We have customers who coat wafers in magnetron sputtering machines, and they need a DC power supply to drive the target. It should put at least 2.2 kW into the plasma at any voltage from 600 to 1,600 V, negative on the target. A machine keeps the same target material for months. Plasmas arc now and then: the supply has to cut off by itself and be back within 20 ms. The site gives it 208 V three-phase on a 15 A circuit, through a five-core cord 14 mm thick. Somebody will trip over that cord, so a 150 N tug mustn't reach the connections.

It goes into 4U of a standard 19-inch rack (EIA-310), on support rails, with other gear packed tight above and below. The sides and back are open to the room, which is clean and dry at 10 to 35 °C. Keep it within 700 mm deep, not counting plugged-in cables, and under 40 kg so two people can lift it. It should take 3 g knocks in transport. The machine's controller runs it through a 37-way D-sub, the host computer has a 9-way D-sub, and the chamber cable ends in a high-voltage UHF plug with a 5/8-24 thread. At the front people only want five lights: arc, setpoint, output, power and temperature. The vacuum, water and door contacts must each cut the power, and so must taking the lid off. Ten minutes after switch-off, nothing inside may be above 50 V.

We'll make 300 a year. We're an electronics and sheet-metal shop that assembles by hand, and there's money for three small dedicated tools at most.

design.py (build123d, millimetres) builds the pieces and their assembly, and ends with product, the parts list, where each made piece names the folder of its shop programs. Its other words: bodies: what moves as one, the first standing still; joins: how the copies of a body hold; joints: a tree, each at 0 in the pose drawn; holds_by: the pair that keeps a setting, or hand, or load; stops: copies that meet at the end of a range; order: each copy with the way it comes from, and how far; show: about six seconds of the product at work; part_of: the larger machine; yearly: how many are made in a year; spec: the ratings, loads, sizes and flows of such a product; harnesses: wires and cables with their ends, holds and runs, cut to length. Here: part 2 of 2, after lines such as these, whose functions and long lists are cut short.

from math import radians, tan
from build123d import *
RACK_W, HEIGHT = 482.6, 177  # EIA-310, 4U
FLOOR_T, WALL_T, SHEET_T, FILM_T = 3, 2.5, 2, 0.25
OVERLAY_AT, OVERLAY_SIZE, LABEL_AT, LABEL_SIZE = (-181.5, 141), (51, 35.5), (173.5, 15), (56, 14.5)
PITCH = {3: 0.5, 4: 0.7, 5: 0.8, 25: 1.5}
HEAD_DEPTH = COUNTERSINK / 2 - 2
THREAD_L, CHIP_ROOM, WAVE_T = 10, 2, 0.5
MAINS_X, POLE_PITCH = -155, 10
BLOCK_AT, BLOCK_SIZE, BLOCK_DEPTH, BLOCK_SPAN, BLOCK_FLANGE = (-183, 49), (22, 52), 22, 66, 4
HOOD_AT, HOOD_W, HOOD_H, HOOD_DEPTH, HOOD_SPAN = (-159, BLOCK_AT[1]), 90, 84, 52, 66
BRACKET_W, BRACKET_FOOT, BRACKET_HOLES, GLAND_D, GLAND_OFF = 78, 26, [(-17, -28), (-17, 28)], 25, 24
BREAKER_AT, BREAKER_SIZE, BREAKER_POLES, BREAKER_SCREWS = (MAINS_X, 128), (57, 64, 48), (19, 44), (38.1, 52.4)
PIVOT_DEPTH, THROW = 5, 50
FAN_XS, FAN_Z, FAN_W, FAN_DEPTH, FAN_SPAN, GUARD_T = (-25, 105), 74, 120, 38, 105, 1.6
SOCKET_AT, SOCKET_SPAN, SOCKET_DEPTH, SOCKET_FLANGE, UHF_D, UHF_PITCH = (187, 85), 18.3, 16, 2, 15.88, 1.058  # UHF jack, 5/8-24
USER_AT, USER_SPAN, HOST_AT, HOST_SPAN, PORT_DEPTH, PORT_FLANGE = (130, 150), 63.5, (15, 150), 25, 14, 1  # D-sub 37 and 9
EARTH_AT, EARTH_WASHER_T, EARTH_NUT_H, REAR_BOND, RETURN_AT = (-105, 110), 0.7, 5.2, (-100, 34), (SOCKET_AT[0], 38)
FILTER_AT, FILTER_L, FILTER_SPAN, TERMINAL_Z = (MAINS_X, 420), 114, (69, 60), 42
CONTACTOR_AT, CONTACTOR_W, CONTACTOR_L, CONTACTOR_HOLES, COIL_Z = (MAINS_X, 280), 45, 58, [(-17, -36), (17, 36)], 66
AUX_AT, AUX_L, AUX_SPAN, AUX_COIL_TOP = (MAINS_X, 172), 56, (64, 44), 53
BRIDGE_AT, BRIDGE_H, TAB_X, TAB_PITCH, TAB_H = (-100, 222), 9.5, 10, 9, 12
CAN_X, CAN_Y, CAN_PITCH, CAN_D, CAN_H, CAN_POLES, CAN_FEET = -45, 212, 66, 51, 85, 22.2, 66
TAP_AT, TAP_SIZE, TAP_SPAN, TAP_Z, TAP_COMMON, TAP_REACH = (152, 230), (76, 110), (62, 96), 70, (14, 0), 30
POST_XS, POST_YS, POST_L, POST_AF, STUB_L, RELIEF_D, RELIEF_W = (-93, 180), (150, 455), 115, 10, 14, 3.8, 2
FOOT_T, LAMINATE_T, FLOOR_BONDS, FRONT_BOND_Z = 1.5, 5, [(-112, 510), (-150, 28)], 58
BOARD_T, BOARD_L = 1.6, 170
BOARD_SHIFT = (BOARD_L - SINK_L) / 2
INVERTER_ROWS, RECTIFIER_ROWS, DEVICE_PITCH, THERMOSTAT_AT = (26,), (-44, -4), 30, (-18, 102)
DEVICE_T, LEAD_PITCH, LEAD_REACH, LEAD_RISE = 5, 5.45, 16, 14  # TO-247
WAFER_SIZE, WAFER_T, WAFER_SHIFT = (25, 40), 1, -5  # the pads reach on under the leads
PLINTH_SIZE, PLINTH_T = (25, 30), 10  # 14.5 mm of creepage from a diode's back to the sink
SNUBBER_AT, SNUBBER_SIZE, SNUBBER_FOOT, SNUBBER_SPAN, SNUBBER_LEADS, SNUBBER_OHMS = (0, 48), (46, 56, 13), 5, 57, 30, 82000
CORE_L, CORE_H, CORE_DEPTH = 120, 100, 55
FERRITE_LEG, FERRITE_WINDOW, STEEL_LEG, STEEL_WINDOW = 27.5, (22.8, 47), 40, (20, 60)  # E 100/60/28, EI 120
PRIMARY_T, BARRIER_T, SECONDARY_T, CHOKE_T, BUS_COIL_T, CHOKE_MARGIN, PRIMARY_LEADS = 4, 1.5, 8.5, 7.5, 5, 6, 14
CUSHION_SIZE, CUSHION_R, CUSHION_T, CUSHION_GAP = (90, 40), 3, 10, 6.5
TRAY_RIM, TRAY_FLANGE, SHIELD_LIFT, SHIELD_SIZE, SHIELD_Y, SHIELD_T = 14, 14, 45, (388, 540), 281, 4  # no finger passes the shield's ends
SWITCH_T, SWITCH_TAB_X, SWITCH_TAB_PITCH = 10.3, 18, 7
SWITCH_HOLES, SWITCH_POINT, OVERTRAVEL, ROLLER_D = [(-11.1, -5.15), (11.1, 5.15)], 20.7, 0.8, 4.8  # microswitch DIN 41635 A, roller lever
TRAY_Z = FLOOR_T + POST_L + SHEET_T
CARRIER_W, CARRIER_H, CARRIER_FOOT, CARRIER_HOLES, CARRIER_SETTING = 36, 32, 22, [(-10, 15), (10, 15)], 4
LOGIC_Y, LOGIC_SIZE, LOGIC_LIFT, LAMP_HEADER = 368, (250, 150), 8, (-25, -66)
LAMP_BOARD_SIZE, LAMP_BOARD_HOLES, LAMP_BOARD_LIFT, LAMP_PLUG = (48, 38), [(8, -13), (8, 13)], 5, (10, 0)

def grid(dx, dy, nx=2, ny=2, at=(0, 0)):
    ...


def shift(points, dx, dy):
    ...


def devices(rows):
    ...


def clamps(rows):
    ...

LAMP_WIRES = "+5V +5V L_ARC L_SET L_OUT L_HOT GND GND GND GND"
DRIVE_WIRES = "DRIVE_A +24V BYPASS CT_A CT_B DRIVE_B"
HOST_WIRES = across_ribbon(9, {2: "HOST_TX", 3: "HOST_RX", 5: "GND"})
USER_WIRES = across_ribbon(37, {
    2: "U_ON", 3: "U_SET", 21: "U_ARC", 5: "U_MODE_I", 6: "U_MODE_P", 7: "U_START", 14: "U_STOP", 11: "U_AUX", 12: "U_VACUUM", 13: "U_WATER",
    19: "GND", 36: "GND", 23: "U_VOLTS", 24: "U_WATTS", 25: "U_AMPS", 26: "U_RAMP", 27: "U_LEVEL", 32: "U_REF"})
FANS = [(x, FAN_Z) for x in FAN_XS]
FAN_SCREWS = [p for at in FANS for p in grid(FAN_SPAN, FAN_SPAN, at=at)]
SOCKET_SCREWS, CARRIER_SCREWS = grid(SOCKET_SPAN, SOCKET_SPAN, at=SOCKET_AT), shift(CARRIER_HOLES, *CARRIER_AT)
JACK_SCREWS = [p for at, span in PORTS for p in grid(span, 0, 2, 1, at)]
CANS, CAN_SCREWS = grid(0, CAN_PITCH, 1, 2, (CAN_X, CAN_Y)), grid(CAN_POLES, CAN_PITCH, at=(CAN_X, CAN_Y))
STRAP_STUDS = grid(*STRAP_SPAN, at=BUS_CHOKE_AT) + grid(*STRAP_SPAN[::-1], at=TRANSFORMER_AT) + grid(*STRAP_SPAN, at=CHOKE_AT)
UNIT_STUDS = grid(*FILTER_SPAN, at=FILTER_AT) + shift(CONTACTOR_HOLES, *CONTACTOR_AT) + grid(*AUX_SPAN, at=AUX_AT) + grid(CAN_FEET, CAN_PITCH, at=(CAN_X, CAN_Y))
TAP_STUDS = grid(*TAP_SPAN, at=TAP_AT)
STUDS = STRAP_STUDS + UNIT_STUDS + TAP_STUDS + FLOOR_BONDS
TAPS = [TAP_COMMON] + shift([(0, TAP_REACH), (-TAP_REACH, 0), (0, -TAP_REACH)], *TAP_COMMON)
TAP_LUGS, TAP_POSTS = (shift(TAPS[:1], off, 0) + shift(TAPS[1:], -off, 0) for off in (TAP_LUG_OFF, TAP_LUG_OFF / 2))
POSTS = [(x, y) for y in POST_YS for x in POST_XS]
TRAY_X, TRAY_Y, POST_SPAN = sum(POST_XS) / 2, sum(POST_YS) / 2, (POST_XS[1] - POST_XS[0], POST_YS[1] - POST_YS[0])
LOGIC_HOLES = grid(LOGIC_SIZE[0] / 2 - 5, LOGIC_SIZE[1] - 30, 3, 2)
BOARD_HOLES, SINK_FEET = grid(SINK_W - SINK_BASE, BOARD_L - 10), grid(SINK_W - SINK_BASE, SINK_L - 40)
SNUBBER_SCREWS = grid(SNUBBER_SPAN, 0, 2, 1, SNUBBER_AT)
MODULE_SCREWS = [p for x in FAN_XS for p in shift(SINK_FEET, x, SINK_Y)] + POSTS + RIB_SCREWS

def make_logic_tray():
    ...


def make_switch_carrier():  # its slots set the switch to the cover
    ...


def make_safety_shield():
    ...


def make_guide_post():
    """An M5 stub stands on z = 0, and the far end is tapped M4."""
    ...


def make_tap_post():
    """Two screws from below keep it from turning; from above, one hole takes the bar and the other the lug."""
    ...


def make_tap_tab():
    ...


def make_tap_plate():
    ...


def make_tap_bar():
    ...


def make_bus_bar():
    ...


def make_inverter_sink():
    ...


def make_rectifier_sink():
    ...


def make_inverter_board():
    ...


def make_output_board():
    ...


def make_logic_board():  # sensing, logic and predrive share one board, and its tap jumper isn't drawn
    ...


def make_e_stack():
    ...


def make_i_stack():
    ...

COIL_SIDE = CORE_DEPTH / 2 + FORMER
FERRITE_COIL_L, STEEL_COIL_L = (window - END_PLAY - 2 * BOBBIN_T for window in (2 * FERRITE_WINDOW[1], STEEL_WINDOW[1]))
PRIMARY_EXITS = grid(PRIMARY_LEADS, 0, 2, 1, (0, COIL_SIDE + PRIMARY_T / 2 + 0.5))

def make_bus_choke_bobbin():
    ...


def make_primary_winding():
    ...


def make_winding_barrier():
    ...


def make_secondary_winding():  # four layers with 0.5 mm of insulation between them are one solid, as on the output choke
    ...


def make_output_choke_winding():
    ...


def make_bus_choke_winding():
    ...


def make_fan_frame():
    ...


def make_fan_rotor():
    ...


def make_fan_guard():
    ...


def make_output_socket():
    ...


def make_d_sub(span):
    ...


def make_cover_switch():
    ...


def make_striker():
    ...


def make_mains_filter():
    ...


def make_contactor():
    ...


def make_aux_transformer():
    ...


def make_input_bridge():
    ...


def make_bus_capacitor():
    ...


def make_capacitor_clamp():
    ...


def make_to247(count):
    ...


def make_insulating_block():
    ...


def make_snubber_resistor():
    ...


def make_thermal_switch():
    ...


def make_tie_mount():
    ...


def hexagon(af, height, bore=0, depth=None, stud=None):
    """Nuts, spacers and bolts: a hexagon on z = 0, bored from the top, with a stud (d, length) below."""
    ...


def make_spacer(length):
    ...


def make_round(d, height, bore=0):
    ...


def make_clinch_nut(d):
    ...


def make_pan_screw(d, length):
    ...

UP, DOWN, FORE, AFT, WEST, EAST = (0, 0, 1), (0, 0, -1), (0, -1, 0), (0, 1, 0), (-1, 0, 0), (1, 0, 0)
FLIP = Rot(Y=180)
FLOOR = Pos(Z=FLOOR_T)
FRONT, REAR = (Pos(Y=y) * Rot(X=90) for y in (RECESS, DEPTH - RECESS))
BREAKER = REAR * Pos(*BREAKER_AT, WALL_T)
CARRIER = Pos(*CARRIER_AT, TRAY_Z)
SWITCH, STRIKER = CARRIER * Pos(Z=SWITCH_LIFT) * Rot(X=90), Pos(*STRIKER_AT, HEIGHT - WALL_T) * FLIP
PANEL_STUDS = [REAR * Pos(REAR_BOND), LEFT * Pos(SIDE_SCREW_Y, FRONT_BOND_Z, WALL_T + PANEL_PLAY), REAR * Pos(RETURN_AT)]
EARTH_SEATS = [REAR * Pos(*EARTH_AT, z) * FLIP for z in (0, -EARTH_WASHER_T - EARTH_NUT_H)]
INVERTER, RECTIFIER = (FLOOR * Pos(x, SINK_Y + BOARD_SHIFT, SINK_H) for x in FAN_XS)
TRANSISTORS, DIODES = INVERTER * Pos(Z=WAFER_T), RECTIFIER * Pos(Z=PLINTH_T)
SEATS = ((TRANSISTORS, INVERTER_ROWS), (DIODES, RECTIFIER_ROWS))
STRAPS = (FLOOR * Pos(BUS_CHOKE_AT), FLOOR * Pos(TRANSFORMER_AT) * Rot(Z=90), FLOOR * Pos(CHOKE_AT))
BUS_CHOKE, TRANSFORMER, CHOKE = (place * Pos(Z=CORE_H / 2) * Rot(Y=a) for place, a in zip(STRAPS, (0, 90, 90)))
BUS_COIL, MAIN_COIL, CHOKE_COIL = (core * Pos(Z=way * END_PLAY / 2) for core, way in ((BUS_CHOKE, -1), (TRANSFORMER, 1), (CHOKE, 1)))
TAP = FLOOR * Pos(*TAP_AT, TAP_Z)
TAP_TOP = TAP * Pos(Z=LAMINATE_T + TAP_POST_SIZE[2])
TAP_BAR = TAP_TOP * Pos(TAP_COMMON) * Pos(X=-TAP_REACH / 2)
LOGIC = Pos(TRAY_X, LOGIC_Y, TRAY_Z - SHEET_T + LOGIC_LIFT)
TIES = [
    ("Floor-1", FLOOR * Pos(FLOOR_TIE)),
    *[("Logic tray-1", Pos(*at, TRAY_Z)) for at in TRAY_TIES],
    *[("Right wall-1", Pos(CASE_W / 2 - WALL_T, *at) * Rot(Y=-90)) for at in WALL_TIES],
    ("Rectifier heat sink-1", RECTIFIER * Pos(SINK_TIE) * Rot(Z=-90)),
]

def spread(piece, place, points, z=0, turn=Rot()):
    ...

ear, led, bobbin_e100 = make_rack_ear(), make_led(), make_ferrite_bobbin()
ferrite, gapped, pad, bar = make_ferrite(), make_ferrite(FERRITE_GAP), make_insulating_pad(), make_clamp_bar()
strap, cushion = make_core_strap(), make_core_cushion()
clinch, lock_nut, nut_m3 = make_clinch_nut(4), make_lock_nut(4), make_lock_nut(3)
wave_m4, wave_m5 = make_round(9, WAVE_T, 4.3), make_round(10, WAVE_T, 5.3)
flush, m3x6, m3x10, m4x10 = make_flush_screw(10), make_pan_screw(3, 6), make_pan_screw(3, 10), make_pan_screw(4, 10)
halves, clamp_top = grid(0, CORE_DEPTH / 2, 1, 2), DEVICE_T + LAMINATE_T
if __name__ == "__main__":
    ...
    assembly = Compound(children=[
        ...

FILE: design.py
        *[seat * Pos(Z=EARTH_WASHER_T) * hexagon(10, EARTH_NUT_H, 6) for seat in EARTH_SEATS],  # Earth nut
        *[place * make_round(4, 12) for place in PANEL_STUDS],  # Panel stud
        *[place * Pos(Z=WALL_T) * lock_nut for place in PANEL_STUDS],  # Panel nut
        *spread(lock_nut, FLOOR, FLOOR_BONDS),  # Bond nut
        *spread(make_fan_frame(), REAR, FANS, WALL_T),  # Fan
        *spread(make_fan_rotor(), REAR, FANS, WALL_T),  # Fan rotor
        *spread(make_fan_guard(), REAR, FANS, -GUARD_T),  # Fan guard
        *spread(make_pan_screw(5, 16), REAR, FAN_SCREWS, -GUARD_T, FLIP),  # Fan screw
        REAR * Pos(SOCKET_AT) * make_output_socket(),  # Output socket-1
        *spread(m3x10, REAR, SOCKET_SCREWS, -SOCKET_FLANGE, FLIP),  # Socket screw
        *spread(nut_m3, REAR, SOCKET_SCREWS, WALL_T),  # Socket nut
        REAR * Pos(USER_AT) * make_d_sub(USER_SPAN),  # User port-1
        REAR * Pos(HOST_AT) * make_d_sub(HOST_SPAN),  # Host port-1
        *spread(hexagon(4.8, 6, 2.85, 5, (3, 8)), REAR, JACK_SCREWS, -PORT_FLANGE, FLIP),  # Jack screw
        *spread(nut_m3, REAR, JACK_SCREWS, WALL_T, Rot(Z=90)),  # Port nut
        STRIKER * make_round(4, 10),  # Striker stud-1
        STRIKER * make_striker(),  # Striker-1
        CARRIER * make_switch_carrier(),  # Switch carrier-1
        *spread(make_clinch_nut(3), CARRIER, CARRIER_HOLES, -SHEET_T, FLIP),  # Carrier clinch nut
        *spread(make_pan_screw(3, 8), CARRIER, CARRIER_HOLES, SHEET_T),  # Carrier screw
        SWITCH * make_cover_switch(),  # Cover switch-1
        *spread(make_pan_screw(3, 20), SWITCH, SWITCH_HOLES, SWITCH_T),  # Switch screw
        *spread(nut_m3, SWITCH, SWITCH_HOLES, -SHEET_T, FLIP),  # Switch nut
        FLOOR * Pos(FILTER_AT) * make_mains_filter(),  # Mains filter-1
        FLOOR * Pos(CONTACTOR_AT) * make_contactor(),  # Contactor-1
        FLOOR * Pos(AUX_AT) * make_aux_transformer(),  # Auxiliary transformer-1
        FLOOR * Pos(BRIDGE_AT) * make_input_bridge(),  # Input bridge-1
        *spread(make_capacitor_clamp(), FLOOR, CANS),  # Capacitor clamp
        *spread(lock_nut, FLOOR, UNIT_STUDS, FOOT_T),  # Unit nut
        FLOOR * Pos(*BRIDGE_AT, BRIDGE_H) * lock_nut,  # Bridge nut-1
        *spread(make_bus_capacitor(), FLOOR, CANS),  # Bus capacitor
        *spread(make_bus_bar(), FLOOR, grid(CAN_POLES, 0, 2, 1, (CAN_X, CAN_Y)), CAN_H),  # Bus bar
        *spread(wave_m5, FLOOR, CAN_SCREWS, CAN_H + SHEET_T),  # Terminal washer
        *spread(make_pan_screw(5, 10), FLOOR, CAN_SCREWS, CAN_H + SHEET_T + WAVE_T),  # Terminal screw
        BUS_COIL * make_bus_choke_bobbin(),  # Bus choke bobbin-1
        BUS_COIL * make_bus_choke_winding(),  # Bus choke winding-1
        BUS_CHOKE * Pos(Z=-STEEL_WINDOW[1] / 2) * make_e_stack(),  # E stack-1
        BUS_CHOKE * Pos(Z=-STEEL_WINDOW[1] / 2) * make_i_stack(),  # I stack-1
        *[place * bobbin_e100 for place in (MAIN_COIL, CHOKE_COIL)],  # Ferrite bobbin
        MAIN_COIL * make_primary_winding(),  # Primary winding-1
        MAIN_COIL * make_winding_barrier(),  # Winding barrier-1
        MAIN_COIL * make_secondary_winding(),  # Secondary winding-1
        *[half for turn in (Rot(), FLIP) for half in spread(ferrite, TRANSFORMER, halves, 0, turn)],  # Transformer core
        CHOKE_COIL * make_output_choke_winding(),  # Output choke winding-1
        *[half for turn in (Rot(), FLIP) for half in spread(gapped, CHOKE, halves, 0, turn)],  # Choke core
        *[place * Pos(Z=CORE_H + CUSHION_GAP - CUSHION_T) * cushion for place in STRAPS],  # Core cushion
        *[place * strap for place in STRAPS],  # Core strap
        *spread(lock_nut, FLOOR, STRAP_STUDS, WALL_T),  # Strap nut
        *spread(hexagon(8, TAP_Z, 4), FLOOR, TAP_STUDS),  # Tap spacer
        TAP * make_tap_plate(),  # Tap plate-1
        *spread(make_pan_screw(4, 16), TAP, grid(*TAP_SPAN), LAMINATE_T),  # Tap plate screw
        *spread(make_tap_post(), TAP, TAP_POSTS, LAMINATE_T),  # Tap post
        *spread(m4x10, TAP, TAPS + TAP_LUGS, 0, FLIP),  # Tap post screw
        *spread(wave_m4, TAP_TOP, TAP_LUGS),  # Tap lug washer
        *spread(make_pan_screw(4, 8), TAP_TOP, TAP_LUGS, WAVE_T),  # Tap lug screw
        TAP_BAR * make_tap_bar(),  # Tap bar-1
        TAP_BAR * Pos(Z=SHEET_T) * make_tap_tab(),  # Tap tab-1
        TAP_BAR * FLIP * m4x10,  # Tap tab screw-1
        *spread(wave_m4, TAP_TOP, TAPS[::2], SHEET_T),  # Tap bar washer
        *spread(m4x10, TAP_TOP, TAPS[::2], SHEET_T + WAVE_T),  # Tap bar screw
        INVERTER * Pos(Y=-BOARD_SHIFT) * make_inverter_sink(),  # Inverter heat sink-1
        RECTIFIER * Pos(Y=-BOARD_SHIFT) * make_rectifier_sink(),  # Rectifier heat sink-1
        *spread(pad, INVERTER, shift(devices(INVERTER_ROWS), 0, WAFER_SHIFT)),  # Insulating pad
        *spread(make_insulating_block(), RECTIFIER, devices(RECTIFIER_ROWS)),  # Insulating block
        *spread(make_to247(3), TRANSISTORS, devices(INVERTER_ROWS)),  # Transistor
        *spread(make_to247(2), DIODES, devices(RECTIFIER_ROWS)),  # Diode
        RECTIFIER * Pos(SNUBBER_AT) * make_snubber_resistor(),  # Snubber resistor-1
        *spread(wave_m4, RECTIFIER, SNUBBER_SCREWS, SNUBBER_FOOT),  # Snubber washer
        *spread(make_pan_screw(4, 16), RECTIFIER, SNUBBER_SCREWS, SNUBBER_FOOT + WAVE_T),  # Snubber screw
        *[copy for seat, rows in SEATS for copy in spread(bar, seat, clamps(rows), DEVICE_T)],  # Clamp bar
        *[copy for seat, rows in SEATS for copy in spread(wave_m4, seat, clamps(rows), clamp_top)],  # Clamp washer
        *spread(make_pan_screw(4, 20), TRANSISTORS, clamps(INVERTER_ROWS), clamp_top + WAVE_T),  # Clamp screw
        *spread(make_pan_screw(4, 30), DIODES, clamps(RECTIFIER_ROWS), clamp_top + WAVE_T),  # Insulating screw
        *spread(make_spacer(WAFER_T + LEAD_RISE), INVERTER, BOARD_HOLES),  # Board spacer
        *spread(make_spacer(PLINTH_T + LEAD_RISE), RECTIFIER, BOARD_HOLES),  # Output board spacer
        TRANSISTORS * Pos(Z=LEAD_RISE) * make_inverter_board(),  # Inverter board-1
        DIODES * Pos(Z=LEAD_RISE) * make_output_board(),  # Output board-1
        *[copy for seat, _ in SEATS for copy in spread(m3x6, seat, BOARD_HOLES, LEAD_RISE + BOARD_T)],  # Power board screw
        *[place * Pos(THERMOSTAT_AT) * make_thermal_switch() for place in (INVERTER, RECTIFIER)],  # Thermal switch
        *spread(make_guide_post(), FLOOR, POSTS, POST_L),  # Guide post
        Pos(TRAY_X, TRAY_Y, TRAY_Z) * make_logic_tray(),  # Logic tray-1
        *spread(make_round(4.2, LOGIC_LIFT, 3), LOGIC, LOGIC_HOLES, -LOGIC_LIFT),  # Tray standoff
        LOGIC * make_logic_board(),  # Logic board-1
        *spread(m3x6, LOGIC, LOGIC_HOLES, BOARD_T),  # Logic board screw
        *[place * make_tie_mount() for _, place in TIES],  # Tie mount
        *spread(hexagon(8, SHIELD_LIFT, 5), Pos(), POSTS, TRAY_Z),  # Shield spacer
        Pos(0, SHIELD_Y, TRAY_Z + SHIELD_LIFT) * make_safety_shield(),  # Safety shield-1
        *spread(make_pan_screw(5, 12), Pos(), POSTS, TRAY_Z + SHIELD_LIFT + SHIELD_T),  # Shield screw
    ])


# Wiring
# Each ring lug lies under its washer, nut or head, which is drawn without the lug's 0.8 mm
BARS_LAID, TAPS_SET, CHASSIS_BUILT, TRAY_FITTED = "Bus bar-2", "Tap plate screw-4", "Ear screw-6", "Shield spacer-4"


def end(on, by, place, at, out, row=EAST, **more):
    return {"on": on, "by": by, "at": (place * Pos(*at)).position, "out": out, "row": row, **more}


def plug(board, ref, **more):
    return {"board": f"{board} board-1", "ref": ref, **more}


def tie(mount, height=7):
    place = TIES[mount - 1][1] * Pos(Z=height)
    return {"tie": f"Tie mount-{mount}", "at": place.position, "along": place.y_axis.direction}


def link(name, a, via, b, *wires, holds=None, after=CHASSIS_BUILT):
    """A harness with two ends; a wire is its net, its pin at each end, its kind and its amps."""
    return {"name": name, "after": after, "ends": {"a": a, "b": b}, "holds": holds or {}, "runs": [["a", *via, "b"]],
            "wires": [[net, f"a.{i}", f"b.{j}", kind, amps] for net, i, j, kind, amps in wires]}


def control(name, ref, via, b, *wires, holds=None):
    return link(name, plug("Logic", ref), via, b, *wires, holds=holds, after=TRAY_FITTED)


def ribbon(name, ref, exit, via, b, ways, nets, holds=None):
    cores = [[net, str(way), str(way), "grey", 0.08] for way, net in nets.items()]
    return {"name": name, "after": TRAY_FITTED, "ends": {"a": plug("Logic", ref, exit=exit), "b": b}, "holds": holds or {},
            "runs": [{"via": ["a", *via, "b"], "dressed": bool(holds)}], "cables": [{"kind": f"ribbon {ways}-way", "from": "a", "to": "b", "cores": cores}]}


def phases(on, place, at, out, pitch=POLE_PITCH, row=EAST):
    return end(on, "ferrule", place, at, out, row, pitch=pitch)


def panel_lug(stud, out, axis):
    return end(f"Panel stud-{stud}", "ring M4", PANEL_STUDS[stud - 1], (0, 0, WALL_T), out, axis)


def floor_lug(at, out):
    return end(f"Floor stud-{STUDS.index(at) + 1}", "ring M4", FLOOR, at, out, UP)


def bridge_tab(x, y):
    return end("Input bridge-1", "spade 6.3", FLOOR * Pos(BRIDGE_AT), (x, y, BRIDGE_H + TAB_H / 2), UP, AFT, pitch=TAB_PITCH)


def bus_lug(bar, screw, out):
    return end(f"Bus bar-{bar}", "ring M5", FLOOR, (*CAN_SCREWS[screw], CAN_H + SHEET_T), out, UP)


def tap_lug(post, out):
    return end(f"Tap post-{post + 1}", "ring M4", TAP_TOP, TAP_LUGS[post], out, UP)


def primary_lead(i):
    return end("Primary winding-1", "lead", MAIN_COIL, (*PRIMARY_EXITS[i], FERRITE_COIL_L / 2), AFT)


def secondary_lead(x, z):
    return end("Secondary winding-1", "lead", MAIN_COIL, (x, -COIL_SIDE - PRIMARY_T - BARRIER_T - SECONDARY_T, z), EAST, AFT)


def snubber_lead(side):
    return end("Snubber resistor-1", "lead", RECTIFIER * Pos(SNUBBER_AT), (SNUBBER_SIZE[0] / 2, side * SNUBBER_LEADS / 2, 9), EAST, AFT)


def bus_choke_lead(x, z):
    return end("Bus choke winding-1", "lead", BUS_COIL, (x, COIL_SIDE + BUS_COIL_T, z), AFT)


FOLD_XS, FOLD_Y, FOLD_Z, TAPE_Z = (TRAY_X + LAMP_HEADER[0], OVERLAY_AT[0] + LAMP_PLUG[0]), 185, TRAY_Z + 2.5, TRAY_Z + 0.6
LINES = [(f"L{i}", i, i, f"2.5 mm2 {colour}", 9) for i, colour in enumerate(("brown", "black", "grey"), 1)]
HV, PLUS, MINUS, EARTH = "1 mm2 white silicone 5000 V", "2.5 mm2 red", "2.5 mm2 black", ("PE", 1, 1, "2.5 mm2 green-yellow", 0)
HARNESSES = [
    link("Inlet", phases("Mains block-1", REAR * Pos(BLOCK_AT), (0, POLE_PITCH, BLOCK_DEPTH), FORE, row=DOWN), [85],
         phases("Breaker-1", BREAKER, (0, -BREAKER_POLES[1] / 2, BREAKER_SIZE[2]), FORE, BREAKER_POLES[0]), *LINES),
    link("Earth", end("Mains block-1", "ferrule", REAR * Pos(BLOCK_AT), (0, -2 * POLE_PITCH, BLOCK_DEPTH), FORE), [130],
         end("Earth stud-1", "ring M6", REAR, (*EARTH_AT, WALL_T), DOWN, FORE), EARTH, after="Earth stud-1"),
    # Floor and front panel have their own earth wires. Bare screw seats earth the walls from the floor, the cover from the walls and the ears from the front.
    link("Bond", panel_lug(1, WEST, FORE), [70], floor_lug(FLOOR_BONDS[0], AFT), EARTH),
    link("Front bond", panel_lug(2, AFT, EAST), [90], floor_lug(FLOOR_BONDS[1], WEST), EARTH),
    link("Breaker", phases("Breaker-1", BREAKER, (0, BREAKER_POLES[1] / 2, BREAKER_SIZE[2]), FORE, BREAKER_POLES[0]), [135],
         phases("Mains filter-1", FLOOR * Pos(FILTER_AT), (0, FILTER_L / 2, TERMINAL_Z), AFT), *LINES),
    {"name": "Filtered mains", "after": CHASSIS_BUILT,
     "ends": {"a": phases("Mains filter-1", FLOOR * Pos(FILTER_AT), (0, -FILTER_L / 2, TERMINAL_Z), FORE),
              "b": phases("Contactor-1", FLOOR * Pos(CONTACTOR_AT), (0, CONTACTOR_L / 2, TERMINAL_Z), AFT),
              "aux": end("Auxiliary transformer-1", "lead", FLOOR * Pos(AUX_AT), (-12, AUX_L / 2, 20), AFT, pitch=5)},
     "holds": {"t": tie(1, 8)},
     "runs": [["a", 46, "b"], ["a", 100, "t", 90, "aux"]],
     "wires": [[net, f"a.{i}", f"b.{j}", kind, amps] for net, i, j, kind, amps in LINES]
     + [["L1", "a.1", "aux.1", "1.5 mm2 brown", 0.3], ["L2", "a.2", "aux.2", "1.5 mm2 black", 0.3]]},
    link("Switched mains", phases("Contactor-1", FLOOR * Pos(CONTACTOR_AT), (0, -CONTACTOR_L / 2, TERMINAL_Z), FORE), [64], bridge_tab(-TAB_X, 0), *LINES),
    link("Bus choke start", bridge_tab(TAB_X, -TAB_PITCH), [119], bus_choke_lead(-18, 0), ("RECT_P", 1, 1, PLUS, 11)),
    link("Bus choke end", bus_choke_lead(16, 15), [78], bus_lug(2, 1, FORE), ("BUS_P", 1, 1, PLUS, 11), after=BARS_LAID),
    {"name": "Bus", "after": BARS_LAID,
     "ends": {"board": plug("Inverter", "J1"), "bridge": bridge_tab(TAB_X, TAB_PITCH), "minus": bus_lug(1, 2, AFT), "plus": bus_lug(2, 3, AFT)},
     "runs": [["board", 125, "bridge"], ["board", 70, "minus"], ["board", 75, "plus"]],
     "wires": [["RECT_N", "board.1", "bridge.1", MINUS, 11], ["BUS_N", "board.2", "minus.1", "4 mm2 black", 13], ["BUS_P", "board.3", "plus.1", "4 mm2 red", 16]]},
    {"name": "Primary", "after": CHASSIS_BUILT,
     "ends": {"board": plug("Inverter", "J2"), "start": primary_lead(0), "finish": primary_lead(1)},
     "runs": [["board", 60, "start"], ["board", 68, "finish"]],
     "wires": [["PRIMARY", "board.1", "start.1", "2.5 mm2 orange silicone", 15], ["LEG_B", "board.2", "finish.1", "2.5 mm2 violet silicone", 15]]},
    *[link(f"Tap {i}", secondary_lead(-11, z), [length], tap_lug(i, WEST), (f"TAP{i}", 1, 1, HV, 4.4), after=TAPS_SET)
      for i, (z, length) in enumerate(((20, 65), (-6, 44), (-20, 65)), 1)],
    link("Secondary start", secondary_lead(8, 22), [100], plug("Output", "J1", out=FORE), ("START", 1, 1, HV, 4.4)),
    link("Tap common", tap_lug(0, AFT), [160], plug("Output", "J2", out=FORE), ("TAP", 1, 1, HV, 4.4), after=TAPS_SET),
    {"name": "Output choke", "after": CHASSIS_BUILT,
     "ends": {"coil": end("Output choke winding-1", "lead", CHOKE_COIL, (8, COIL_SIDE + CHOKE_T, 25), AFT, pitch=12), "in": plug("Output", "J3", out=EAST), "out": plug("Output", "J4", out=EAST)},
     "holds": {f"t{i}": tie(i) for i in (4, 5, 6)},
     "runs": [["coil", 135, "t4", 130, "t5", 85, "t6", 65, "out"], ["t5", 75, "in"]],
     "wires": [["MINUS", "coil.1", "in.1", HV, 5], ["OUTPUT", "coil.2", "out.1", HV, 5]]},
    link("Snubber in", snubber_lead(-1), [75], plug("Output", "J8", out=EAST), ("PEAK", 1, 1, HV, 0.04)),
    link("Snubber out", snubber_lead(1), [70], plug("Output", "J9", out=EAST), ("OUTPUT", 1, 1, HV, 0.04)),
    link("Output", plug("Output", "J5", out=AFT), [90], end("Output socket-1", "solder", REAR, (*SOCKET_AT, SOCKET_DEPTH), FORE), ("OUTPUT", 1, 1, HV, 5)),
    link("Return", plug("Output", "J6", out=AFT), [58, "t", 90], panel_lug(3, UP, FORE), ("GND", 1, 1, "1.5 mm2 black", 5), holds={"t": tie(7)}),
    control("Auxiliary", "J1", [105, "t", 135, (-120, 208, 122)], end("Auxiliary transformer-1", "lead", FLOOR * Pos(AUX_AT), (10, 21, AUX_COIL_TOP), UP, pitch=5),
            ("AC1", 1, 1, "AWG20 yellow", 2), ("AC2", 2, 2, "AWG20 yellow", 2), holds={"t": tie(2)}),
    control("Coil", "J2", [75, "t", 120, (-122, 262, 112)], end("Contactor-1", "ferrule", FLOOR * Pos(CONTACTOR_AT), (CONTACTOR_W / 2, 0, COIL_Z), EAST, AFT, pitch=POLE_PITCH),
            ("SHUT", 1, 1, "AWG22 red", 0.13), ("COIL", 3, 2, "AWG22 blue", 0.13), holds={"t": tie(3)}),
    control("Cover switch", "J3", [75], end("Cover switch-1", "spade 4.8", SWITCH, (SWITCH_TAB_X, 0, SWITCH_T / 2), EAST, UP, pitch=SWITCH_TAB_PITCH),
            ("COOL", 1, 1, "AWG24 violet", 0.13), ("SHUT", 2, 2, "AWG24 violet", 0.13)),
    *[control(f"Thermal switch {i}", ref, [125], end(f"Thermal switch-{i}", "spade 4.8", sink, (*THERMOSTAT_AT, 16), UP, pitch=TAB_PITCH),
              (into, 1, 1, "AWG22 orange", 0.13), (out, 4, 2, "AWG22 orange", 0.13))
      for i, ref, sink, into, out in ((1, "J5", INVERTER, "+24V", "LINK"), (2, "J14", RECTIFIER, "LINK", "COOL"))],
    *[control(f"Fan {i}", ref, [120], end(f"Fan-{i}", "lead", REAR * Pos(at), (-25, 57, WALL_T + FAN_DEPTH), FORE, pitch=2),
              ("+24V", 1, 1, "AWG24 red", 0.25), ("GND", 2, 2, "AWG24 black", 0.25)) for i, ref, at in zip((1, 2), ("J4", "J8"), FANS)],
    control("Drive", "J6", [105], plug("Inverter", "J3"), *[(net, i, i, "AWG22 blue", 0.5) for i, net in enumerate(DRIVE_WIRES.split(), 1)]),
    control("Sense", "J9", [105], plug("Output", "J7"), *[(net, i, i, "AWG22 grey", 0.01) for i, net in enumerate(("PLUS", "RETURN>GND", "V_SENSE"), 1)]),
    ribbon("User", "J10", AFT, [135], end("User port-1", "lead", REAR, (*USER_AT, PORT_DEPTH), FORE), 37, USER_WIRES),
    ribbon("Host", "J7", AFT, [135], end("Host port-1", "lead", REAR, (*HOST_AT, PORT_DEPTH), FORE), 9, HOST_WIRES),
    ribbon("Lamps", "J11", FORE, [54, "t1", 170, (FOLD_XS[0], FOLD_Y, FOLD_Z), "t2", 254, (FOLD_XS[1], FOLD_Y, FOLD_Z)], plug("Lamp", "J1", exit=DOWN),
           10, dict(enumerate(LAMP_WIRES.split(), 1)),
           {"t1": {"by": "tape", "on": "Logic tray-1", "at": (FOLD_XS[0], 250, TAPE_Z), "along": FORE, "row": EAST},
            "t2": {"by": "tape", "on": "Logic tray-1", "at": (-85, FOLD_Y, TAPE_Z), "along": WEST, "row": AFT}}),
]


# Product
SHEET, BLACK = "aluminium 5052-H32", "#26242a paint"


def made(material, finish, *names, **more):
    return {name: {"folder": name.lower().replace(" ", "_"), "material": material, "finish": finish, **more} for name in names}


def standard(size, *names):
    return {name: {"bought": size} for name in names}


def unit(what, material, finish, grams, *threads):
    return {"bought": what, "material": material, "finish": finish, "grams": grams, "threads": list(threads)}


def thread(d, start, end, male=False, at=(0, 0), pitch=None):
    return {"male": male, "d": d, "pitch": pitch or PITCH[d], "from": [*at, start], "to": [*at, end]}


def flush_screw(length):
    return unit(f"countersunk cross-head screw DIN 965 M4x{length}", "steel", "blackened steel", 1.2, thread(4, -HEAD_DEPTH, -length, True))


def spacer(length):
    return unit(f"hex spacer M3 x {length}, male and female", "brass", "nickel", length / 5, thread(3, 0, -6, True), thread(3, length, length - 7))


def copies(name, last, first=1):
    return [f"{name}-{i}" for i in range(first, last + 1)]


def joined(how, host, *guests):
    return [[guest, host, how] for guest in guests]


def put(way, travel, *names):
    return {"put": list(names), "from": way, "travel": travel}


def wound(name):
    return {"put": [name], "in_place": "wound"}


def group(name, first, *steps):
    return {"group": name, "steps": [{"put": [first]}, *steps]}


FAN_UNIT = "axial fan 120 x 38, 24 V 6 W"
BREAKER_UNIT = "three-pole circuit breaker switch 15 A 250 V"

product = {
    "name": "DC sputtering power supply, 2.5 kW",
    "yearly": 300,
    "part_of": "magnetron sputtering system",
    "pieces": {
        **made(SHEET, BLACK, "Floor", "Left wall", "Right wall"),
        **made(SHEET, "#55535a paint", "Top cover"),
        **made(SHEET, "#aab0a6 paint", "Front panel"),
        **made(SHEET, "aluminium", "Rear panel", "Gland bracket", "Mains cover", "Logic tray", "Core strap", "Switch carrier"),
        **made("aluminium 6061-T6", "aluminium", "Floor rib"),
        **made("aluminium 6063-T6", BLACK, "Rack ear"),
        **made("aluminium 6063-T6", "aluminium", "Inverter heat sink", "Rectifier heat sink"),
        **made("aluminium 6061-T6", "aluminium", "Guide post", threads=[thread(5, RELIEF_W, STUB_L, True), thread(4, -POST_L, THREAD_L - POST_L)]),
        **made("PC", "#7d857c plastic", "Status overlay"),
        **made("PC", "#bcbfb2 plastic", "Model label"),
        **made("acrylic", "clear", "Safety shield"),
        **made("foam", "#a8442e rubber", "Core cushion"),  # firm self-adhesive silicone sponge, about 500 N as squeezed
        **made("G10 laminate", "#a9b26c plastic", "Tap plate", "Clamp bar"),
        **made("GPO-3 laminate", "#b3261e plastic", "Tap tab"),
        **made("brass C360", "brass", "Tap post"),
        **made("copper ETP", "tin", "Tap bar", "Bus bar"),
        **made("PBT-GF30 V0", "black plastic", "Ferrite bobbin"),
        **made("electrical steel M400-50A", "steel", "E stack", "I stack"),
        **made("copper winding", "copper", "Primary winding", "Secondary winding", "Output choke winding", "Bus choke winding"),
        **made("insulation winding", "#d9b84a plastic", "Winding barrier"),
        **made("FR4", "green", "Inverter board", "Output board", "Logic board", "Lamp board"),
        **standard("CLINCH M4", "Floor clinch nut", "Cover clinch nut", "Front clinch nut", "Rear clinch nut", "Lip clinch nut", "Bracket clinch nut"),
        **standard("CLINCH M3", "Inlet clinch nut", "Carrier clinch nut"),
        **standard("STUD M4x12", "Floor stud", "Panel stud"),
        **standard("STUD M4x20", "Bridge stud"),
        **standard(f"STANDOFF M3x{LAMP_BOARD_LIFT}", "Lamp board standoff"),
        **standard(f"STANDOFF M3x{LOGIC_LIFT}", "Tray standoff"),
        **standard("ISO7045 M3x6", "Lamp board screw", "Power board screw", "Logic board screw"),
        **standard("ISO7045 M3x8", "Mains cover screw", "Breaker screw", "Carrier screw"),
        **standard("ISO7045 M3x10", "Block screw", "Socket screw"),
        **standard("ISO7045 M3x20", "Switch screw"),
        **standard("ISO7045 M4x8", "Tap lug screw"),
        **standard("ISO7045 M4x10", "Tap bar screw", "Tap post screw", "Tap tab screw", "Bracket screw"),
        **standard("ISO7045 M4x16", "Tap plate screw", "Snubber screw"),
        **standard("ISO7045 M4x20", "Clamp screw"),
        **standard("ISO7045 M5x10", "Terminal screw"),
        **standard("ISO7045 M5x12", "Shield screw"),
        **standard("ISO10511 M3", "Socket nut", "Port nut", "Switch nut"),
        **standard("ISO4032 M6", "Earth nut"),
        **standard("ISO10511 M4", "Unit nut", "Bridge nut", "Strap nut", "Bond nut", "Panel nut"),
        **standard("DIN137 M4", "Tap bar washer", "Tap lug washer", "Clamp washer", "Snubber washer"),
        **standard("DIN137 M5", "Terminal washer"),
        **dict.fromkeys(("Cover screw", "Floor screw", "Module screw", "Rear screw", "Lip screw"), flush_screw(10)),
        "Ear screw": flush_screw(14),
        "Fan screw": unit("self-tapping fan screw 5 x 16", "steel", "zinc steel", 3, thread(5, 0, -16, True, pitch=-1.6)),
        "Insulating screw": unit("pan-head screw M4x30 of PEEK", "PEEK", "#b5a58a plastic", 0.6, thread(4, 0, -30, True)),
        "Striker stud": unit("weld stud ISO 13918 PT M4x10, AlMg3", SHEET, "aluminium", 0.3, thread(4, 0, 10, True)),
        "Striker": unit("round insulating spacer 8 x 20, tapped M4", "PA6", "white plastic", 1, thread(4, 0, THREAD_L + CHIP_ROOM)),
        "Earth stud": {"bought": "ISO4017 M6x20", "finish": "brass"},
        "Red LED": {"bought": "LED 3", "finish": "#4a1410 plastic"},
        "Green LED": {"bought": "LED 3", "finish": "#143c18 plastic"},
        "Toothed washer": unit("toothed lock washer DIN 6798 M6", "steel", "zinc steel", 0.4),
        "Jack screw": unit("D-sub jack screw M3, 4-40 inside", "brass", "nickel", 1, thread(3, 0, -8, True)),
        "Board spacer": spacer(WAFER_T + LEAD_RISE),
        "Output board spacer": spacer(PLINTH_T + LEAD_RISE),
        "Mains cover spacer": spacer(HOOD_DEPTH - SHEET_T),
        "Tap spacer": unit(f"insulating hex spacer M4 x {TAP_Z}", "PA6-GF30", "black plastic", 5, thread(4, 0, TAP_Z)),
        "Shield spacer": unit("hex spacer M5 x 45", "brass", "nickel", 14, thread(5, 0, SHIELD_LIFT)),
        "Tie mount": unit("self-adhesive cable tie mount 13 x 13", "PA6", "white plastic", 0.5),
        "Mains block": unit("feed-through terminal block, 5 poles, 32 A 400 V", "PA6", "grey plastic", 70),
        "Cable gland": unit("cable gland M25, for cords of 11 to 18 mm", "PA6", "black plastic", 20, thread(GLAND_D, 0, -10, True)),
        "Gland nut": unit("gland lock nut M25", "PA6", "black plastic", 3, thread(GLAND_D, 0, 6)),
        "Breaker": unit(BREAKER_UNIT, "bakelite", "black plastic", 280, *[thread(3, 0, 7, at=p) for p in grid(*BREAKER_SCREWS)]),
        "Breaker handle": unit(BREAKER_UNIT, "PA6", "white plastic", 12),
        "Fan": unit(FAN_UNIT, "PBT-GF30", "black plastic", 210),
        "Fan rotor": unit(FAN_UNIT, "PBT-GF30", "black plastic", 90),
        "Fan guard": unit("finger guard 120 mm", "steel", "chrome", 40),
        "Output socket": unit("UHF coaxial flange socket, PTFE insert, 3 kV 10 A", "brass", "nickel", 25, thread(UHF_D, -4, -18, True, pitch=UHF_PITCH)),  # its thread takes the plug of the chamber's cable
        "User port": unit("D-sub 37 socket for ribbon cable", "steel", "nickel", 18),
        "Host port": unit("D-sub 9 socket for ribbon cable", "steel", "nickel", 7),
        "Cover switch": unit("interlock microswitch with roller lever, 5 A", "PBT-GF30", "black plastic", 7),
        "Mains filter": unit("three-phase mains filter 16 A 250 V", "steel", "tin", 800),
        "Contactor": unit("three-pole contactor 20 A, coil 24 V 3 W", "PA6", "grey plastic", 350),
        "Auxiliary transformer": unit("control transformer 208 V to 18 V, 60 VA, with fuse and thermal fuse", "steel", "dark grey paint", 1400),
        "Input bridge": unit("three-phase bridge rectifier 35 A 800 V, isolated base", "aluminium", "black plastic", 20),  # bedded in thermal compound on a bare patch of the floor
        "Bus capacitor": unit("electrolytic capacitor 1000 uF 400 V, 51 x 80", "aluminium", "#1f4fa8 plastic", 220, *[thread(5, CAN_H, CAN_H - THREAD_L, at=p) for p in grid(CAN_POLES, 0, 2, 1)]),
        "Capacitor clamp": unit("capacitor mounting clip 51 mm", "steel", "zinc steel", 25),
        "Bus choke bobbin": unit("coil former for EI 120 laminations, 55 stack", "PBT-GF30 V0", "black plastic", 55),
        "Transformer core": unit("ferrite core half E 100/60/28", "ferrite MnZn", "#303030 plastic", 490),
        "Choke core": unit("ferrite core half E 100/60/28, gapped 1.5", "ferrite MnZn", "#303030 plastic", 485),
        "Insulating pad": unit("alumina thermal pad 25 x 40 x 1", "ceramic Al2O3", "white plastic", 3.8),
        "Insulating block": unit("alumina thermal block 25 x 30 x 10", "ceramic Al2O3", "white plastic", 28),
        "Transistor": unit("power MOSFET 600 V 47 A, TO-247", "epoxy moulding compound", "black plastic", 6),
        "Diode": unit("silicon carbide diode 3300 V 30 A, TO-247", "epoxy moulding compound", "black plastic", 6),
        "Snubber resistor": unit(f"planar power resistor {SNUBBER_OHMS} ohm, 600 W, 5 kV, with leads", "epoxy moulding compound", "black plastic", 90),  # bedded in thermal compound
        "Thermal switch": unit("thermal cut-out switch, opens at 80 C, M4 stud", "brass", "black plastic", 8, thread(4, 0, -6, True)),
    },
    # The screwed cover and the switch lever that it holds down count as part of the case
    "bodies": {"case": [], "handle": ["Breaker handle-1"], "rotor 1": ["Fan rotor-1"], "rotor 2": ["Fan rotor-2"]},
    "joins": [
        # Nuts, studs and standoffs are self-clinching: the sheet flows into their knurl and groove
        *joined("press", "Floor-1", *copies("Floor stud", len(STUDS)), "Bridge stud-1"),
        *joined("press", "Left wall-1", *copies("Floor clinch nut", 4), *copies("Cover clinch nut", 4)),
        *joined("press", "Right wall-1", *copies("Floor clinch nut", 8, 5), *copies("Cover clinch nut", 8, 5)),
        *joined("press", "Front panel-1", *copies("Front clinch nut", 6), *copies("Lamp board standoff", 2), "Panel stud-2"),
        *joined("press", "Rear panel-1", *copies("Rear clinch nut", 6), *copies("Lip clinch nut", 2), *copies("Inlet clinch nut", 4), *copies("Bracket clinch nut", 2), "Panel stud-1", "Panel stud-3"),
        *joined("press", "Logic tray-1", *copies("Tray standoff", 6), *copies("Carrier clinch nut", 2)),
        *joined("weld", "Top cover-1", "Striker stud-1"),  # by capacitor discharge, which leaves no mark on top
        *joined("glue", "Front panel-1", "Status overlay-1", "Model label-1"),
        *[[f"Tie mount-{i}", host, "glue"] for i, (host, _) in enumerate(TIES, 1)],
        *joined("solder", "Lamp board-1", *copies("Red LED", 2), *copies("Green LED", 3)),
        *joined("solder", "Inverter board-1", *copies("Transistor", 4)),
        *joined("solder", "Output board-1", *copies("Diode", 8)),
        # Thermal adhesive bonds the pads, varnish the coils, and epoxy the core halves
        *joined("glue", "Inverter heat sink-1", *copies("Insulating pad", 4)),
        *joined("glue", "Rectifier heat sink-1", *copies("Insulating block", 8)),
        *joined("glue", "Bus choke bobbin-1", "Bus choke winding-1", "I stack-1"),
        *joined("glue", "E stack-1", "I stack-1"),
        *joined("glue", "Ferrite bobbin-1", "Primary winding-1", *copies("Transformer core", 2)),
        *joined("glue", "Winding barrier-1", "Primary winding-1", "Secondary winding-1"),
        *joined("glue", "Ferrite bobbin-2", "Output choke winding-1", *copies("Choke core", 2)),
        *[[f"{core}-{i}", f"{core}-{i + 2}", "glue"] for core in ("Transformer core", "Choke core") for i in (1, 2)],
        # The cushions stick on both faces, but it is the strap's pressure that holds each core
        *[[f"Core cushion-{i}", other, "glue"] for i, core in enumerate(("E stack-1", "Transformer core-1", "Choke core-1"), 1) for other in (core, f"Core strap-{i}")],
        *[[f"Capacitor clamp-{i}", f"Bus capacitor-{i}", "clamp"] for i in (1, 2)],
    ],
    "joints": [
        {"name": "breaker", "type": "hinge", "on": "case", "moves": "handle", "at": (BREAKER * Pos(Z=PIVOT_DEPTH)).position, "axis": EAST,
         "range": [0, THROW], "holds_by": ["Breaker handle-1", "Breaker-1"]},
        *[{"name": f"fan {i}", "type": "hinge", "on": "case", "moves": f"rotor {i}", "at": (REAR * Pos(*at, FAN_DEPTH - 12)).position, "axis": AFT}
          for i, at in enumerate(FANS, 1)],
    ],
    "stops": [{"joint": "breaker", "at": a, "between": ["Breaker handle-1", "Breaker-1"]} for a in (0, THROW)],
    "harnesses": HARNESSES,
    "order": [
        {"put": ["Floor-1"]},
        put(DOWN, 25, *copies("Floor stud", len(STUDS)), "Bridge stud-1"),
        group("inverter", "Inverter heat sink-1",
              put(UP, 20, *copies("Insulating pad", 4), *copies("Board spacer", 4), "Thermal switch-1"),
              put(UP, 20, *copies("Transistor", 4)), put(UP, 20, *copies("Clamp bar", 2)), put(UP, 20, *copies("Clamp washer", 2)),
              put(UP, 20, "Inverter board-1"), put(UP, 20, *copies("Power board screw", 4)), put(UP, 50, *copies("Clamp screw", 2))),
        group("rectifier", "Rectifier heat sink-1",
              put(UP, 20, "Snubber resistor-1"), put(UP, 20, *copies("Snubber washer", 2)), put(UP, 30, *copies("Snubber screw", 2)),
              put(UP, 20, *copies("Insulating block", 8), *copies("Output board spacer", 4), "Thermal switch-2", "Tie mount-7"),
              put(UP, 20, *copies("Diode", 8)), put(UP, 20, *copies("Clamp bar", 6, 3)), put(UP, 20, *copies("Clamp washer", 6, 3)),
              put(UP, 20, "Output board-1"), put(UP, 20, *copies("Power board screw", 8, 5)), put(UP, 60, *copies("Insulating screw", 4))),
        put(UP, 40, "@inverter"), put(UP, 100, "@rectifier"), put(UP, 120, *copies("Guide post", 4), "Floor rib-1"),
        put(DOWN, 20, *copies("Module screw", len(MODULE_SCREWS))),
        group("bus choke", "Bus choke bobbin-1", wound("Bus choke winding-1"), put(UP, 70, "E stack-1"), put(DOWN, 20, "I stack-1")),
        group("transformer", "Ferrite bobbin-1", wound("Primary winding-1"), wound("Winding barrier-1"), wound("Secondary winding-1"),
              *[put(way, 60, core) for way, core in zip((AFT, AFT, FORE, FORE), copies("Transformer core", 4))]),
        group("output choke", "Ferrite bobbin-2", wound("Output choke winding-1"),
              *[put(way, 60, core) for way, core in zip((EAST, EAST, WEST, WEST), copies("Choke core", 4))]),
        put(UP, 140, "@bus choke"), put(UP, 140, "@transformer"), put(UP, 140, "@output choke"),
        put(UP, 40, *copies("Core cushion", 3)), put(UP, 140, *copies("Core strap", 3)), put(UP, 140, *copies("Strap nut", len(STRAP_STUDS))),
        put(UP, 140, "Mains filter-1", "Contactor-1", "Auxiliary transformer-1", "Input bridge-1", *copies("Capacitor clamp", 2), *copies("Tap spacer", 4)),
        put(UP, 140, *copies("Unit nut", len(UNIT_STUDS)), "Bridge nut-1", "Tie mount-1"),
        put(UP, 140, *copies("Bus capacitor", 2)), put(UP, 50, *copies("Bus bar", 2)), put(UP, 50, *copies("Terminal washer", 4)), put(UP, 60, *copies("Terminal screw", 4)),

        group("taps", "Tap plate-1", put(UP, 20, *copies("Tap post", 4)), put(DOWN, 20, *copies("Tap post screw", 8))),
        put(UP, 100, "@taps"), put(UP, 100, *copies("Tap plate screw", 4)), put(UP, 80, *copies("Tap lug washer", 4)), put(UP, 80, *copies("Tap lug screw", 4)),
        group("tap bar", "Tap bar-1", put(UP, 10, "Tap tab-1"), put(DOWN, 20, "Tap tab screw-1")),
        put(UP, 80, "@tap bar"), put(UP, 80, *copies("Tap bar washer", 2)), put(UP, 80, *copies("Tap bar screw", 2)),
        group("left", "Left wall-1", put(UP, 10, *copies("Floor clinch nut", 4)), put(DOWN, 10, *copies("Cover clinch nut", 4))),
        group("right", "Right wall-1", put(UP, 10, *copies("Floor clinch nut", 8, 5)), put(DOWN, 10, *copies("Cover clinch nut", 8, 5)),
              put(WEST, 25, *copies("Tie mount", 6, 4))),
        put(WEST, 40, "@left"), put(EAST, 40, "@right"), put(DOWN, 20, *copies("Floor screw", 8)),
        group("rear", "Rear panel-1",
              put(EAST, 10, *copies("Rear clinch nut", 3)), put(WEST, 10, *copies("Rear clinch nut", 6, 4)),
              put(UP, 10, *copies("Lip clinch nut", 2)), put(FORE, 50, *copies("Inlet clinch nut", 4), *copies("Bracket clinch nut", 2)),
              put(AFT, 40, "Panel stud-1", "Panel stud-3", "Mains block-1", "Output socket-1", "User port-1", "Host port-1", *copies("Fan guard", 2)),
              put(FORE, 50, "Earth stud-1"),  # it goes in with its lug already on
              *[put(AFT, 30, f"{name}-{i}") for i in (1, 2) for name in ("Toothed washer", "Earth nut")],
              put(FORE, 70, "Breaker-1", "Breaker handle-1"), *[put(FORE, 60, f"Fan-{i}", f"Fan rotor-{i}") for i in (1, 2)],
              put(AFT, 60, *copies("Block screw", 2), *copies("Breaker screw", 4), *copies("Fan screw", 8), *copies("Socket screw", 4), *copies("Jack screw", 4)),
              put(FORE, 60, *copies("Socket nut", 4), *copies("Port nut", 4))),
        put(AFT, 70, "@rear"), put(WEST, 20, *copies("Rear screw", 3)), put(EAST, 20, *copies("Rear screw", 6, 4)), put(DOWN, 20, *copies("Lip screw", 2)),
        group("lamps", "Lamp board-1", put(FORE, 10, *copies("Red LED", 2), *copies("Green LED", 3))),
        group("front", "Front panel-1",
              put(EAST, 10, *copies("Front clinch nut", 3)), put(WEST, 20, *copies("Front clinch nut", 6, 4), "Panel stud-2"),
              put(FORE, 10, *copies("Lamp board standoff", 2)), put(FORE, 10, "Status overlay-1", "Model label-1"),
              put(AFT, 50, "@lamps"), put(AFT, 50, *copies("Lamp board screw", 2))),
        put(FORE, 60, "@front"), put(WEST, 20, "Rack ear-1"), put(EAST, 20, "Rack ear-2"),
        put(WEST, 40, *copies("Ear screw", 3)), put(EAST, 40, *copies("Ear screw", 6, 4)),
        put(UP, 180, *copies("Bond nut", 2)), {"put": ["Panel nut-1", "Panel nut-3"], "path": [(0, -55, 0), (0, 0, 160)]},
        {"put": ["Panel nut-2"], "path": [(45, 0, 0), (0, 0, 130)]},
        group("switch", "Switch carrier-1", put(FORE, 20, "Cover switch-1"), put(FORE, 30, *copies("Switch screw", 2)),
              put(AFT, 30, *copies("Switch nut", 2))),  # set later, to a gauge across the walls
        group("tray", "Logic tray-1", put(DOWN, 25, *copies("Tray standoff", 6), *copies("Carrier clinch nut", 2)),
              put(UP, 20, "Logic board-1", *copies("Tie mount", 3, 2)), put(UP, 50, "@switch"), put(UP, 50, *copies("Logic board screw", 6), *copies("Carrier screw", 2))),
        put(UP, 80, "@tray"), put(UP, 60, *copies("Shield spacer", 4)),
        put(UP, 20, "Safety shield-1"), put(UP, 25, *copies("Shield screw", 4)),
        group("cover", "Top cover-1", put(DOWN, 10, "Striker stud-1"), put(DOWN, 20, "Striker-1")),
        put(UP, 30, "@cover"), put(UP, 20, *copies("Cover screw", 8)),
        group("gland", "Gland bracket-1", put(EAST, 20, "Cable gland-1"), put(WEST, 40, "Gland nut-1")),
        put(AFT, 40, "@gland"), put(AFT, 70, *copies("Bracket screw", 2), *copies("Mains cover spacer", 2)),
        put(AFT, 70, "Mains cover-1"), put(AFT, 20, *copies("Mains cover screw", 2)),
    ],
    "show": [
        {"move": {"breaker": THROW}, "seconds": 1},
        {"light": True, "seconds": 1},
        {"move": {"fan 1": 2880, "fan 2": 2880}, "seconds": 4, "steady": True},
    ],
    "spec": {
        "size": [RACK_W, 632, HEIGHT], "grams": 33100, "volts": 208, "watts": 2500, "ip": 20, "range_c": [0, 40],
        "mates": [["Rack ear-1", "rack 19"], ["Output socket-1", "UHF jack 5/8-24"], ["User port-1", "D-sub 37"], ["Host port-1", "D-sub 9"]],
    },
}
